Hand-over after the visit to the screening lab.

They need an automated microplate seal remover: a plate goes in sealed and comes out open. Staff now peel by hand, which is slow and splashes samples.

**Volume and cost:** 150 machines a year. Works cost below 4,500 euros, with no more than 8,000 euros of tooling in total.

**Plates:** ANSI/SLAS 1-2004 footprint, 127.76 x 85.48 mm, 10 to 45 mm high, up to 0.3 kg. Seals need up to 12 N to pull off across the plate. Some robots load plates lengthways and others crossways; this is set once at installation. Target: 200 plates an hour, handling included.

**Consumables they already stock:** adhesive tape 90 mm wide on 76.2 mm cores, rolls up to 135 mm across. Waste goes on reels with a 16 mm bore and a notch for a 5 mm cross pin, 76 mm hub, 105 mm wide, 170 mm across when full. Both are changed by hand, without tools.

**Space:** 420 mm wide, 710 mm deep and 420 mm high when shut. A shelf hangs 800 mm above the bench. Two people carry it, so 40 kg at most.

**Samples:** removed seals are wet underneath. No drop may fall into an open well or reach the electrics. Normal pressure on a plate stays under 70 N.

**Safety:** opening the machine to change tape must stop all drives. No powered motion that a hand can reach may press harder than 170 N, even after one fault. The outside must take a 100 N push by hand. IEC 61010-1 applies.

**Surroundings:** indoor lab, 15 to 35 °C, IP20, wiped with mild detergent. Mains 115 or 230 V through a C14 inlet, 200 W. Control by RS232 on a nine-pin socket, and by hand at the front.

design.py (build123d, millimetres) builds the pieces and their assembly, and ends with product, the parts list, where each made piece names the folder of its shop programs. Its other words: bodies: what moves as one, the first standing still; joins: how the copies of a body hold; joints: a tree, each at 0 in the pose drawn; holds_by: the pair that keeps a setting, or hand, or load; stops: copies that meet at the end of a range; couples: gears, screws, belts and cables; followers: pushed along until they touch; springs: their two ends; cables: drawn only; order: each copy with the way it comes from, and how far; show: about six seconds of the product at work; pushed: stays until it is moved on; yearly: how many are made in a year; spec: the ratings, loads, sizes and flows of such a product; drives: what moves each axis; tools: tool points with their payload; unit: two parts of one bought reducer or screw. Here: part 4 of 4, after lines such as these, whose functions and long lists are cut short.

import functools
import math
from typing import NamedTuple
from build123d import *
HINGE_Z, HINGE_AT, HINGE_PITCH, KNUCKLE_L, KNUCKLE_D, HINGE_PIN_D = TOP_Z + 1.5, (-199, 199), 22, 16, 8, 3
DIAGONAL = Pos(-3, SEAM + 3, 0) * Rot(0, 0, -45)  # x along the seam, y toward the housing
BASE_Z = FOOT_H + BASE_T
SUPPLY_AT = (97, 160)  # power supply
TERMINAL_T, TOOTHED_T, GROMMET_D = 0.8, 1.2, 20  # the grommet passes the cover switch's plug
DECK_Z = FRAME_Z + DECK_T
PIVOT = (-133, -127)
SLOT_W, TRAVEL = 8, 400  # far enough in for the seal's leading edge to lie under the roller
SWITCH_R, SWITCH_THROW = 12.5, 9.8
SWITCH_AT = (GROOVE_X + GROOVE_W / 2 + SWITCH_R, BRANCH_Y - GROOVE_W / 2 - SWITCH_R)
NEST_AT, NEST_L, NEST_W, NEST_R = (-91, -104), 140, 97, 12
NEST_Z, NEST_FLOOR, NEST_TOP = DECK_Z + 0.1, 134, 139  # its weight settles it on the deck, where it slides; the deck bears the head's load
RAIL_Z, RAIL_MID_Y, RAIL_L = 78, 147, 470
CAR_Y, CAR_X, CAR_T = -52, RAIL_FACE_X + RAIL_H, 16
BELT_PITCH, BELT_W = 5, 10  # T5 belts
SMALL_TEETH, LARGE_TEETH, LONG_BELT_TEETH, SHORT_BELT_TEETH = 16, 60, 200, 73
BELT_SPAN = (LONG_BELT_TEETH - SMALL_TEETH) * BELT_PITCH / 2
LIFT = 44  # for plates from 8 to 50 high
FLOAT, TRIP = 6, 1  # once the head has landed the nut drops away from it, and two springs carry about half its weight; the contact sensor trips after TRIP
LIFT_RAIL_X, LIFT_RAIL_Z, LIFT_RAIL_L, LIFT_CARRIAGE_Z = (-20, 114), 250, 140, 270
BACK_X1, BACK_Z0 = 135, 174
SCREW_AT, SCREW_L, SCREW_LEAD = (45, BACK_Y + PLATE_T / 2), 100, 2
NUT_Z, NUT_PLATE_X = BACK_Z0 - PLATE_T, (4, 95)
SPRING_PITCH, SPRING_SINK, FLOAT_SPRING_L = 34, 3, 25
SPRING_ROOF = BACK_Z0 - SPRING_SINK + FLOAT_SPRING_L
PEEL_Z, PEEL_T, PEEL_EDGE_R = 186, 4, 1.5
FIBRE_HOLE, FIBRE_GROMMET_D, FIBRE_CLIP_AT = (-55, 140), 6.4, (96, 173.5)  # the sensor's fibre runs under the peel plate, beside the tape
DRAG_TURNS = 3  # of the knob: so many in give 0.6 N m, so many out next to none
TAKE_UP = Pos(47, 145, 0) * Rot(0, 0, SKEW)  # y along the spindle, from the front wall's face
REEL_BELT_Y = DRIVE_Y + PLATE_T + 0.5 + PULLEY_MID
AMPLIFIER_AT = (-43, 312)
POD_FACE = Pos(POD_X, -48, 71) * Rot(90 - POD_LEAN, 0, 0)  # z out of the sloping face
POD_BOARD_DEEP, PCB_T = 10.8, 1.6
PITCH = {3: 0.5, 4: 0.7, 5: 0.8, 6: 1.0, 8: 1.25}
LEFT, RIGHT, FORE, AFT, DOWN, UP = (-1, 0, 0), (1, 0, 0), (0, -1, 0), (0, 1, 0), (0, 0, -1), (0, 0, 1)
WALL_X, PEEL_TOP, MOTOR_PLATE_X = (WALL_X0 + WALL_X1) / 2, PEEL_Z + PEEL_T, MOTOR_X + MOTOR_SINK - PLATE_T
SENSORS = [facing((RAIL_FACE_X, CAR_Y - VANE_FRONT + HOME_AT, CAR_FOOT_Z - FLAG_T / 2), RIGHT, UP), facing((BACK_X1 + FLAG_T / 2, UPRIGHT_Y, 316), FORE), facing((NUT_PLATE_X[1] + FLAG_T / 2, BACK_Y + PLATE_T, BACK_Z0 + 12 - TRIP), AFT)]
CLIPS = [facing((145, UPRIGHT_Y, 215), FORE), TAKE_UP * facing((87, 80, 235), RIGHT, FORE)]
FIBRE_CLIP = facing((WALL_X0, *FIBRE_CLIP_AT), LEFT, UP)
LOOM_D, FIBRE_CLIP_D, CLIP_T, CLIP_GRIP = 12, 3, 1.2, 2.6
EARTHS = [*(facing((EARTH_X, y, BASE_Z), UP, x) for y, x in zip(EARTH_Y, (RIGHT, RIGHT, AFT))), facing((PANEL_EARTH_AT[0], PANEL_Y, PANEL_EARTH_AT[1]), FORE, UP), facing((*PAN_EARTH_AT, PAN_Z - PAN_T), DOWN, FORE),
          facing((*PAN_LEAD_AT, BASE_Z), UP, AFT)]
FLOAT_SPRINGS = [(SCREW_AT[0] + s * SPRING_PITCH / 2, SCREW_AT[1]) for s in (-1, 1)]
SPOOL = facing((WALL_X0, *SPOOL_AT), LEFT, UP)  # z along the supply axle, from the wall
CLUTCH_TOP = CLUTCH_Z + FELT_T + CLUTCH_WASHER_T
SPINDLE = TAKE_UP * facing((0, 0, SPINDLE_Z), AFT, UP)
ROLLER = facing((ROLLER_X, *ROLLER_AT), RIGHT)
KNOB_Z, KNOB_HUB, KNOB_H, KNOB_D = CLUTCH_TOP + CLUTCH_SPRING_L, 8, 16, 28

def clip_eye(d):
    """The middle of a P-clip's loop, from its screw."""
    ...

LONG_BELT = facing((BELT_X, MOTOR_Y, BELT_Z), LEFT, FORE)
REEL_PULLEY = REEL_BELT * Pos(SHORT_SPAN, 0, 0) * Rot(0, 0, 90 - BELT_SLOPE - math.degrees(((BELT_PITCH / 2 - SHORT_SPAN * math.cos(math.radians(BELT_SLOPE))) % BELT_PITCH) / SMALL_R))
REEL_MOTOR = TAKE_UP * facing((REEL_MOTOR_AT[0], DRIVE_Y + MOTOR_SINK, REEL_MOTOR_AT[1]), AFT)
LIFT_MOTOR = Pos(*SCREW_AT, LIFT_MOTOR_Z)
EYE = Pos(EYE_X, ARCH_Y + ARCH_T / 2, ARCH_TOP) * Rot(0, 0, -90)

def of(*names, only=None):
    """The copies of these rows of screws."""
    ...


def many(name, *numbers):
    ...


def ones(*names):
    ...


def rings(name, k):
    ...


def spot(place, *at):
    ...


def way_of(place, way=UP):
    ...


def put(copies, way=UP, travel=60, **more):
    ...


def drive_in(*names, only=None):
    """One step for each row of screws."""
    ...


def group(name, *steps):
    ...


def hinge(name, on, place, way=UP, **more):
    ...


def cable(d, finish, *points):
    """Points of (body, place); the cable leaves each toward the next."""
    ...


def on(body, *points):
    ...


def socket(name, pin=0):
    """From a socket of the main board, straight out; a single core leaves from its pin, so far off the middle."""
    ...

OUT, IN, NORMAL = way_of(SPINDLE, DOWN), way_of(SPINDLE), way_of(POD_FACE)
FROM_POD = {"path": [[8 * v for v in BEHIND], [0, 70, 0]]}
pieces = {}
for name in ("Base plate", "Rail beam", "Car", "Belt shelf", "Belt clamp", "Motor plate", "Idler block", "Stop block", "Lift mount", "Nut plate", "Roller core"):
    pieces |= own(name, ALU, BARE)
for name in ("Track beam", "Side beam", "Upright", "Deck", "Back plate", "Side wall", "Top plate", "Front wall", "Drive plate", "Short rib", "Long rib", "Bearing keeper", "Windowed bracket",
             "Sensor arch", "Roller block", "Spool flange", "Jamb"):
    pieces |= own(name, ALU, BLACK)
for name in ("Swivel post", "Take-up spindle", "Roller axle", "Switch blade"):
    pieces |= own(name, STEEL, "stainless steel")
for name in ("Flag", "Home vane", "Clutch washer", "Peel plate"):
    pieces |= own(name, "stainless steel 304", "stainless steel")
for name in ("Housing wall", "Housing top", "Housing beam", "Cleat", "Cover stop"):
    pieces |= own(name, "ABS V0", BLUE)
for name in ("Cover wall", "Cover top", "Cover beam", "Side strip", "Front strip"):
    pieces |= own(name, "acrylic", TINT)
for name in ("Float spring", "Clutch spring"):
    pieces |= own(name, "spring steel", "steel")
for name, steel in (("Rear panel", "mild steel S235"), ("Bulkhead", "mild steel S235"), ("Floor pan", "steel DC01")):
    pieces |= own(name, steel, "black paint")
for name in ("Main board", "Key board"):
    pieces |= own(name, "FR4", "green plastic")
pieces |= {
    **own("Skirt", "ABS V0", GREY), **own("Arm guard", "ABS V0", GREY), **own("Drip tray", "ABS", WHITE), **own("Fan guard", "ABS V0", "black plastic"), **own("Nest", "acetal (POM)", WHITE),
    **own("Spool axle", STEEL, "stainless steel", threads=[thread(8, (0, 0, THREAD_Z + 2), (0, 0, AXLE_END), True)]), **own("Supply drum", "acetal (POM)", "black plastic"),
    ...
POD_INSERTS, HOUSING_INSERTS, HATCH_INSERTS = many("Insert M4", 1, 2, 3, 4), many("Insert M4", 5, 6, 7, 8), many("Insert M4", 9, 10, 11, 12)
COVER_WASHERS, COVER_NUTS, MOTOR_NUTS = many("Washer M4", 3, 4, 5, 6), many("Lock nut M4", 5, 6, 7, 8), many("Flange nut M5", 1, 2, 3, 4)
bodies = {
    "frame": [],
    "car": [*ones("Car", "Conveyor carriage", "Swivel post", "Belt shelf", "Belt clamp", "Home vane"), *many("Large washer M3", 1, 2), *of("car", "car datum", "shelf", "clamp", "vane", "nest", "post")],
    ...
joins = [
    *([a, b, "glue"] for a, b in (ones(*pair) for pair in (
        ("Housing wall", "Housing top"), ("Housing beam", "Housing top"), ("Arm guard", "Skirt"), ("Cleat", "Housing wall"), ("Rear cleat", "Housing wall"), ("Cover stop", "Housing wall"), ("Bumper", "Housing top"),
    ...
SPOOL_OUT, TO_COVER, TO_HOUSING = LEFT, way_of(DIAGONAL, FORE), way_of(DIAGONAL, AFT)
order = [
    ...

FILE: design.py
    {"put": ["Conveyor belt-1"], "in_place": "threaded"},
    group("car", {"put": ["Car-1"]}, put("Swivel post-1", UP, 15), put("Large washer M3-2", DOWN, 5), *drive_in("post"), put("Home vane-1", DOWN), *drive_in("vane"), put("Belt shelf-1", RIGHT), *drive_in("shelf", "car datum")),
    group("track", {"put": ["Rail beam-1"]}, *drive_in("rail datum"), put("Conveyor rail-1", RIGHT), *drive_in("rail"), put("Conveyor carriage-1", FORE, 75), put("Slot sensor-1", RIGHT), *drive_in("car sensor"),
          put("@car", RIGHT), *drive_in("car", "deck dowels")),
    put("@track", UP, 100), *drive_in("left beam"), put("Belt clamp-1", RIGHT, 30), *drive_in("clamp"),
    put(many("Standoff", 1, 2, 3, 4, 5, 6), AFT, 10), put("Main board-1", AFT, 20), *drive_in("board"),
    group("key board", {"put": ["Key board-1"]}, put(many("Tact switch", 1, 2), NORMAL, 10)),
    group("pod", {"put": ["Control pod-1"]}, put(POD_INSERTS, AFT, 10), put("Display window-1", NORMAL, 10), put("Overlay-1", NORMAL, 10),
          {"put": many("Key cap", 1, 2), **FROM_POD}, {"put": ["Display-1"], **FROM_POD}, *drive_in("display"), {"put": ["@key board"], **FROM_POD}, *drive_in("key board")),
    group("skirt", {"put": ["Skirt-1"]}, put("Arm guard-1", FORE, 10), put("@pod", FORE), *drive_in("pod")),
    put("@skirt", DOWN, 125), put(many("Washer M5", 1, 2), LEFT, 5), put(many("Washer M5", 3, 4), RIGHT, 5), put(many("Washer M4", 11, 12, 13, 14), AFT, 5), *drive_in("skirt left", "skirt right", "skirt rear"),
    put("Deck-1", UP, 30), *drive_in("deck"), put("Switch blade-1", UP, 10), *drive_in("switch"),
    group("nest", {"put": ["Nest-1"]}, put("Swivel bush-1", DOWN, 12), put("Guide pin-1", DOWN, 12)),
    put("@nest", UP, 20), put("Large washer M3-1", UP, 12), *drive_in("nest"),
    group("bulkhead", {"put": ["Bulkhead-1"]}, put("Grommet-1", AFT, 8), put("Jamb-1", FORE, 10), *drive_in("jamb"), put("Cover switch-1", FORE, 15), *drive_in("cover switch")),
    put("@bulkhead", AFT), *drive_in("bulkhead"), put("Drip tray-1"),
    group("side wall", {"put": ["Side wall-1"]}, put("Spool axle-1", SPOOL_OUT, 10), *drive_in("axle"), put("Spool counter-1", RIGHT, 20), put("Nut M8-1", RIGHT, 20), put("Nut M8-2", LEFT, 8),
          put("Fibre clip-1", LEFT, 10), *drive_in("fibre clip", "bracket dowels")),
    put("@side wall", LEFT), *drive_in("side wall"),
    group("drive plate", {"put": ["Drive plate-1"]}, put(rings("Spindle", 2), OUT, 10), put(["Stepper motor-2", "Motor shaft-2"], OUT, 30), *drive_in("reel motor"), put(MOTOR_NUTS, IN, 10)),
    *(group(name, {"put": [f"{name.capitalize()}-1"]}, put(of("rib dowels front", only=[k]), OUT, 10), put(of("rib dowels rear", only=[k]), IN, 10)) for k, name in enumerate(("short rib", "long rib"))),
    group("take-up", {"put": ["Front wall-1"]}, put(rings("Spindle", 1), IN, 10), put("Bearing keeper-1", IN), *drive_in("keeper"), put("@short rib", IN), put("@long rib", IN), *drive_in("ribs front"),
          put("Take-up spindle-1", IN, 160), put("@drive plate", IN, 100), *drive_in("ribs rear"), put("Parallel key-1", UP, 5), put(ones("Slip hub", "Spindle pulley"), IN, 35), put("Set screw M4x12-1", UP, 16),
          put("Motor pulley-2", IN, 20), put("Set screw M4x5-2", way_of(REEL_PULLEY, RIGHT), 8), {"put": ["Take-up belt-1"], "in_place": "threaded"}, put("Reel pin-1", UP, 20), put("Reel catch-1", UP, 20), *drive_in("reel catch"),
          put("Sensor amplifier-1", OUT), *drive_in("amplifier"), put("Cable clip-2", way_of(CLIPS[1])), *drive_in("head clip", "take-up dowels"), put("Top plate-1"), *drive_in("take-up")),
    put("@take-up", UP, 200), *drive_in("top plate"), put("@stop 3", FORE), *drive_in("lift stops", only=[0, 1]),
    group("peel", {"put": ["Peel plate-1"]}, put("Fibre grommet-1", UP, 8), put(ones("Windowed bracket", "Sensor arch")), *drive_in("peel corner", "arch"), put("Seal sensor-1", UP, 20), put("Nut M6-1", DOWN, 8)),
    group("roller", {"put": ["Roller core-1"]}, put("Roller sleeve-1", LEFT, 105), put(rings("Roller", 2), RIGHT, 10), put("Roller axle-1", LEFT, 130), put(rings("Roller", 1), LEFT, 20)),
    put("Eccentric-2", LEFT, 12), put("@roller", LEFT, 130), put("@peel", FORE, 160), *drive_in("bracket", "peel plate"), put("Eccentric-1", LEFT, 15), put("Roller block-1", LEFT, 20),
    # The roller is levelled over a flat plate under the peel plate before its eccentrics are locked
    put(of("roller block dowel"), FORE, 20), *drive_in("roller block"), put("Set screw M4x5-3", AFT, 8), put("Set screw M4x12-2", FORE, 16),
    group("drum", {"put": ["Supply drum-1"]}, put(rings("Spool", 1), RIGHT, 10), put("Spool flange-1", RIGHT), *drive_in("spool flange"), put(rings("Spool", 2), LEFT, 40), put("Core spring-1"), *drive_in("core spring")),
    group("clutch washer", {"put": ["Clutch washer-1"]}, put("Felt washer-1", RIGHT, 5)),
    put("@drum", SPOOL_OUT, 125), put("@clutch washer", SPOOL_OUT, 35), put("Clutch spring-1", SPOOL_OUT, 35), put("Clutch knob-1", SPOOL_OUT, 20),
    group("housing", {"put": ["Housing top-1"]}, put("Housing beam-1", DOWN), put(HOUSING_INSERTS, TO_COVER, 10), put(many("Hinge fork", 1, 2), TO_COVER, 15), *drive_in("housing hinges"),
          put("Housing wall-1", DOWN), put("Cleat-1", LEFT, 20), put("Rear cleat-1", FORE, 20), put(HATCH_INSERTS, AFT, 10), put("Cover stop-1", LEFT, 40), put(many("Buffer", 5, 6), FORE, 10), *drive_in("buffers", only=[4, 5]), put("Bumper-1")),
    # The cleats are cemented on the bench, clamped against a gauge from the top. The housing carries no wires, and comes off by its six screws; the fan is plugged in through the hatch
    put("@housing", UP, 285), put(many("Washer M4", 9, 10), AFT, 5), put(many("Washer M4", 7, 8), UP, 5), put(many("Washer M3", 1, 2), LEFT, 5), *drive_in("rear cleat", "cleat", "housing"),
    group("fan", {"put": ["Fan guard-1"]}, put("Fan-1", FORE), *drive_in("fan"), put(many("Lock nut M4", 1, 2, 3, 4), FORE, 10)),
    put("@fan", AFT, 40), *drive_in("fan guard"),
    # Each hinge comes in one piece, and its tongue is bolted on with the cover laid open on the housing
    group("cover", {"put": ["Cover top-1"]}, put("Cover beam-1", DOWN), put(many("Hinge tongue", 1, 2), TO_HOUSING, 15), *drive_in("cover hinges"), put(COVER_WASHERS, TO_COVER, 10), put(COVER_NUTS, TO_COVER, 10),
          put("Cover wall-1", DOWN), put("Side strip-1", RIGHT, 10), put("Front strip-1", AFT, 10), put("Cover magnet-1", RIGHT, 15), *drive_in("magnet")),
    {"put": ["@cover"], "path": [[-7, -7, 0], [0, 0, 275]]}, put(many("Hinge pin", 1, 2), way_of(DIAGONAL, RIGHT), 18),
]


def head_loop(name, dx, dy):
    """From the main board round the upright, through the frame's clip, and in a hanging loop to the head's clip."""
    (ax, ay, az), (bx, by, bz) = (spot(p, *clip_eye(LOOM_D)) for p in CLIPS)
    return [*socket(name), *on("frame", (150, 378, 255), (168 + dx, 345, 268), (ax + dx + 3, ay + dy + 2, az + 32), (ax + dx, ay + dy, az + 8), (ax + dx, ay + dy, az - 10), (ax + dx, ay + dy - 18, 160)),
            *on("head", (bx + dx + 8, by + dy + 18, 170), (bx + dx, by + dy, bz - 10), (bx + dx, by + dy, bz + 10))]


def barrel(k):
    """The open end of an earth terminal."""
    return spot(EARTHS[k - 1], -14, 0, TOOTHED_T + 2.5)


def terminal(k):
    """Down onto a screw of the power supply."""
    x, y = SUPPLY_AT[0] + 9.5 * k, SUPPLY_AT[1] + 99
    return on("frame", (x, y + 16, BASE_Z + 28), (x, y, BASE_Z + 19.5))


# Supply rails:
#   mains 115/230 V, 4/2 A: inlet with switch and fuse > power supply; earth > its own screw on the base plate > supply, rear panel and floor pan
#   24 V 8.8 A: power supply > main board, fuse 8 A; behind it a 1 A fuse for fan, sensors and the 5 V converter, and a 0.25 A fuse for cover switch and relay coil
#   24 V motor rail: behind relay K1 and, in series, a MOSFET that charges the drivers' 660 uF with about 2 A once the contact has closed;
#     a brake clamp, fed by the rail alone, holds it to 27 V with up to 3.3 A when a motor is pushed by hand
#   5 V 1 A: converter on the main board > controller, encoders, display, RS232
# Stop circuit: the cover switch lies in series with K1's coil. The Run/Stop key or an open cover also clears a latch, which opens K1 and the MOSFET and disables
#   the drivers without the controller; the controller reads cover and contact, so it finds a welded relay.
# Force limit: a gate passes steps down only while the contact sensor is lit, so landing, dirt, a dead LED or a broken lead all stop the head. Besides, the lift motor
#   goes down on 0.28 A, 56 N at most on top of the 108 N of head, tape and reel, and its encoder reports the stall. Going up, its driver's sense resistors cap it at 1.2 A.
# Loads and their cables:
#   conveyor motor 2.8 A, lift motor 1.2 A, take-up motor 2.5 A: a TMC2660 each (4 A peak), sockets "... motor"
#   their three encoders: interrupt inputs, sockets "... encoder"; no brakes, the lead screw locks itself
#   conveyor home, lift home, plate contact: pulled-down inputs; spool counter: pulled-up input; seal sensor: analogue input
#   cover switch: socket "cover"; display and keys: "panel"; DE-9: "serial"; fan: "fan"
#   fan, spool counter and seal sensor run on 24 V and have PH plugs; the 5 V leads and the cover switch have XH plugs, the serial lead the only five-way one
# A lead of several cores is drawn as one, without its plug; the mains cores share a sleeve, and the fixed leads are tied into looms
cables = [
    cable(2.6, "brown plastic", *on("frame", (52, 398, 60), (66, 378, 58), (124, 356, 53), (131, 320, 51)), *terminal(4)),
    cable(2.6, "blue plastic", *on("frame", (38, 398, 60), (52, 372, 54), (118, 351, 49), (124, 320, 48)), *terminal(3)),
    cable(2.6, "green plastic", *on("frame", (45, 398, 64), (52, 384, 48), (78, 386, 29), barrel(1))),
    cable(2.6, "green plastic", *on("frame", barrel(2), (86, 404, 28), (73, 414, 29), barrel(4))),
    cable(2.6, "green plastic", *on("frame", barrel(3), (112, 347, 33), (114, 338, 43), (116, 320, 48)), *terminal(2)),
    cable(2.6, "green plastic", *on("frame", barrel(6), (136, 350, 34), (136, 347, 50), (134, 338, 62), (131, 320, 66), barrel(5))),
    cable(2.6, "red plastic", *socket("power", 2), *on("frame", (120, 380, 130), (110, 362, 70), (106, 333, 59), (98, 305, 57)), *terminal(-3)),
    cable(2.6, "black plastic", *socket("power", -2), *on("frame", (125, 384, 130), (114, 366, 66), (110, 333, 54), (103, 305, 53)), *terminal(-1)),
    cable(5, "grey plastic", *socket("conveyor motor"), *on("frame", (-14, 384, 140), (-24, 386, 108), (-24, 386, 90.2))),
    cable(4, "black plastic", *socket("conveyor encoder"), *on("frame", (-20, 392, 255), (-14, 398, 140), (-8, 390, 100), (-8, 386, 82))),
    cable(4, "grey plastic", *socket("lift motor"), *on("frame", (35, 380, 135), (40, 362, 70), (42, 345, 52), (42, 327, 52))),
    cable(3, "black plastic", *socket("lift encoder"), *on("frame", (4, 390, 255), (18, 388, 130), (30, 362, 50), (44, 343, 37), (45, 322, 37))),
    cable(4, "grey plastic", *socket("serial"), *on("frame", (72, 390, 255), (76, 398, 130), (72, 398, 56), (56, 402, 38), (45, 419, 36))),
    # The fan's leads hang in a loop, long enough to lay it beside the open hatch
    *(cable(1.4, finish, *socket("fan", -d), *on("frame", (19 + d, 392, 268), (24 + d, 405, 235), (45, 406, 196 + d), (78 - d, 408, 203 + d), (90 - d, 420, 245), (84 - d, 428, 270 - d), (71, 428, 274 - d)))
      for finish, d in (("red plastic", 1), ("black plastic", -1))),
    cable(4, "grey plastic", *socket("panel"), *on("frame", (40, 392, 255), (90, 388, 130), (118, 362, 76), (119, 333, 64), (117, 250, 63), (116, 40, 62), (114, 2, 60),
                                                   spot(POD_FACE, 62, 9.5, -30), spot(POD_FACE, 62, 9.5, -POD_BOARD_DEEP - PCB_T))),
    cable(2.5, "grey plastic", *on("frame", spot(POD_FACE, 62, 6, -POD_BOARD_DEEP - PCB_T), spot(POD_FACE, 50, 10, -26), spot(POD_FACE, 20, 20, -22), spot(POD_FACE, 6, 24, -15))),
    cable(3, "black plastic", *socket("conveyor home"), *on("frame", (-34, 382, 225), (4, 372, 125), (16, 354, 76), (17.5, 333, 61), (12, 300, 50), (-40, 262, 42), (-77, 257, 38), (-125, 250, 31), (-148, 225, 29),
                                                            *((-151, y, 29) for y in (195, 165, 120, 80, 40)), (-152, 16, 30), spot(SENSORS[0], -6, -3, 5))),
    cable(3, "black plastic", *socket("cover"), *on("frame", (-70, 386, 193), (-127, 388, 190), (-143, 373, 190), (-143, 357, 190), (-156, 341, 189), (-171, 342, 174))),
    cable(3, "black plastic", *socket("lift home"), *on("frame", (155, 366, 290), (165, 338, 322), (152, 320, 336), (139, 321, 319.5))),
    cable(5, "grey plastic", *head_loop("reel motor", -2.5, 2.5), *on("head", (138, 224, 272), (132, 238, 288), (115, 240, 288))),
    cable(4, "black plastic", *head_loop("reel encoder", -2.5, -2.8), *on("head", (138, 204, 270), (130, 182, 286), (110, 180, 286))),
    cable(3, "black plastic", *head_loop("spool", 2.8, 0), *on("head", (140, 212, 275), (132, 200, 316), (90, 200, 320), (30, 205, 316), (-10, 232, 262), (-8, 242, 222), (-22, 242, 210))),
    cable(3, "black plastic", *head_loop("seal", 1.8, -3.6), *on("head", (146, 196, 285), (158, 160, 308), (152, 141, 312), (100, 140, 312), spot(TAKE_UP, AMPLIFIER_AT[0] + 35, -5, AMPLIFIER_AT[1]))),
    cable(3, "black plastic", *head_loop("contact", 2, 3.6)[:8], *on("frame", (152, 320, 140), (132, 319, 112)), *on("head", (106, 319, 150), (100, 318, 181.5))),
    cable(2.2, "black plastic", *on("head", spot(TAKE_UP, AMPLIFIER_AT[0] - 35, -5, AMPLIFIER_AT[1]), (-45, 138, 308), (-54, 141, 288), (-55, 141, 215), (*FIBRE_HOLE, PEEL_TOP + 2), (*FIBRE_HOLE, PEEL_Z - 3), (-54.5, 130, 174), (-53, 114, 180),
                                    *(spot(FIBRE_CLIP * Pos(*clip_eye(FIBRE_CLIP_D)), 0, s, 0) for s in (6, -6)), (-53, 65, 181), (-54, 38, 178), (-55.5, 27, 188), (-54, 24, 210),
                                    (-52, 23.5, 232), (-54, 20, 241), (-62, 14, 242), (-74, 13, 238.5), (-86, 13, 239), spot(EYE, 0, 5, 3.5))),
]

product = {
    "name": "XPeel automated microplate seal remover",
    "yearly": 150,
    "pieces": pieces,
    "bodies": bodies,
    "joins": joins,
    "joints": [
        # With the orientation switch thrown, the guide pin's groove ends the outward travel at PORTRAIT_OUT
        {"name": "conveyor", "type": "slide", "on": "frame", "moves": "car", "at": [CAR_X, CAR_Y, RAIL_Z], "axis": AFT, "range": [0, TRAVEL]},
        hinge("conveyor motor", "frame", LONG_BELT), hinge("idler", "frame", LONG_BELT * Pos(BELT_SPAN, 0, 0)),
        hinge("swivel", "car", Pos(*PIVOT, NEST_Z), range=[-90, 0]),
        hinge("orientation switch", "frame", Pos(*SWITCH_AT, DECK_Z), range=[-SWITCH_THROW, 0], holds_by=[*of("switch"), "Switch blade-1"]),
        {"name": "elevator", "type": "slide", "on": "frame", "moves": "head", "at": [*SCREW_AT, LIFT_CARRIAGE_Z], "axis": UP, "range": [-LIFT, 0]},
        # The screw holds the nut and the head rests on it, until a plate lifts the head off
        {"name": "nut float", "type": "slide", "on": "head", "moves": "nut", "at": [*SCREW_AT, NUT_Z], "axis": UP, "range": [-FLOAT, 0], "holds_by": "load"},
        hinge("lift screw", "frame", LIFT_MOTOR),
        hinge("take-up", "head", SPINDLE), hinge("reel slip", "take-up", SPINDLE * Pos(0, 0, REEL_BELT_Y), holds_by=ones("Slip hub", "Spindle pulley")), hinge("take-up motor", "head", REEL_MOTOR),
        hinge("supply", "head", SPOOL, holds_by=ones("Felt washer", "Supply drum")), hinge("roller", "head", ROLLER),
        # Turned out further, the knob leaves the spring loose and comes off its thread
        hinge("drag", "head", SPOOL * Pos(0, 0, KNOB_Z), type="screw", pitch=PITCH[8], range=[-360 * DRAG_TURNS, 360 * DRAG_TURNS], holds_by=ones("Clutch spring", "Clutch knob")),
        hinge("cover", "frame", DIAGONAL * Pos(0, 0, HINGE_Z), LEFT, range=[0, 180], holds_by=ones("Hinge fork", "Hinge tongue")),
    ],
    "stops": [
        {"joint": "conveyor", "at": 0, "between": ["Car-1", "Buffer-1"]}, {"joint": "conveyor", "at": TRAVEL, "between": ["Car-1", "Buffer-2"]},
        {"joint": "elevator", "at": 0, "between": ["Top plate-1", "Buffer-3"]}, {"joint": "elevator", "at": -LIFT, "between": ["Back plate-1", "Buffer-4"]},
        {"joint": "nut float", "at": 0, "between": ones("Nut plate", "Back plate")}, {"joint": "nut float", "at": -FLOAT, "between": ["Nut plate-1", *of("guides", only=[0])]},
        {"joint": "cover", "at": 0, "between": ["Cover wall-1", "Buffer-5"]}, {"joint": "cover", "at": 180, "between": ones("Cover top", "Bumper")},
    ],
    "couples": [
        {"follows": "conveyor motor", "drive": "conveyor", "ratio": 360 / (SMALL_TEETH * BELT_PITCH), "between": ones("Motor pulley", "Belt clamp"), "belt": "Conveyor belt-1"},
        {"follows": "idler", "drive": "conveyor motor", "between": ones("Idler", "Motor pulley"), "belt": "Conveyor belt-1"},
        {"follows": "lift screw", "drive": "elevator", "ratio": -360 / SCREW_LEAD, "between": ones("Lead screw", "Lead nut"), "unit": True},
        {"follows": "take-up motor", "drive": "take-up", "between": ["Motor pulley-2", "Spindle pulley-1"], "belt": "Take-up belt-1"},
    ],
    "followers": [{"joint": "swivel", "between": ones("Guide pin", "Deck", "Switch blade"), "pushed": True}],
    "springs": [{"copy": f"Float spring-{k + 1}", "from": ["head", [*p, SPRING_ROOF]], "to": ["nut", [*p, BACK_Z0 - SPRING_SINK]]} for k, p in enumerate(FLOAT_SPRINGS)]
               + [{"copy": "Clutch spring-1", "from": ["head", spot(SPOOL, 0, 0, CLUTCH_TOP)], "to": ["drag", spot(SPOOL, 0, 0, KNOB_Z)]}],
    "drives": [  # half the holding torque is counted as rated
        {"joint": "conveyor", "by": ["Stepper motor-1", "Motor shaft-1"], "rated": 70, "peak": 120, "speed": 300},
        {"joint": "elevator", "by": ones("Lift motor", "Lead screw"), "rated": 120, "peak": 156, "speed": 20},
        {"joint": "take-up", "by": ["Stepper motor-2", "Motor shaft-2"], "rated": 2.95, "peak": 4.9, "speed": 600},
    ],
    "tools": [{"on": "Nest-1", "at": [*NEST_AT, NEST_FLOOR], "payload_kg": 0.3}],
    "cables": cables,
    "order": order,
    "show": [
        {"move": {"conveyor": 396}, "seconds": 1.5}, {"move": {"elevator": -41.3}, "seconds": 2.1},
        {"move": {"conveyor": 146, "take-up": -345, "reel slip": 30, "supply": -210, "roller": -1146}, "seconds": 0.9, "steady": True},
        {"move": {"elevator": 0}, "seconds": 2.1}, {"move": {"conveyor": 0}, "seconds": 1}, {"move": {"cover": 180}, "seconds": 1.2}, {"move": {"cover": 0}, "seconds": 1},
    ],
    "spec": {"size": [373.9, 637.8, 373.4], "grams": 35000, "volts": 230, "watts": 200, "ip": 20,
             # 78 N is what the take-up drive would pull on an empty reel with its slip hub screwed tight
             "loads": [{"on": "Take-up spindle-1", "newtons": 78, "way": LEFT, "at": spot(SPINDLE, 0, 0, -60)}, {"on": "Peel plate-1", "newtons": 80, "way": UP, "at": [-100, 120, PEEL_Z]}]},
}
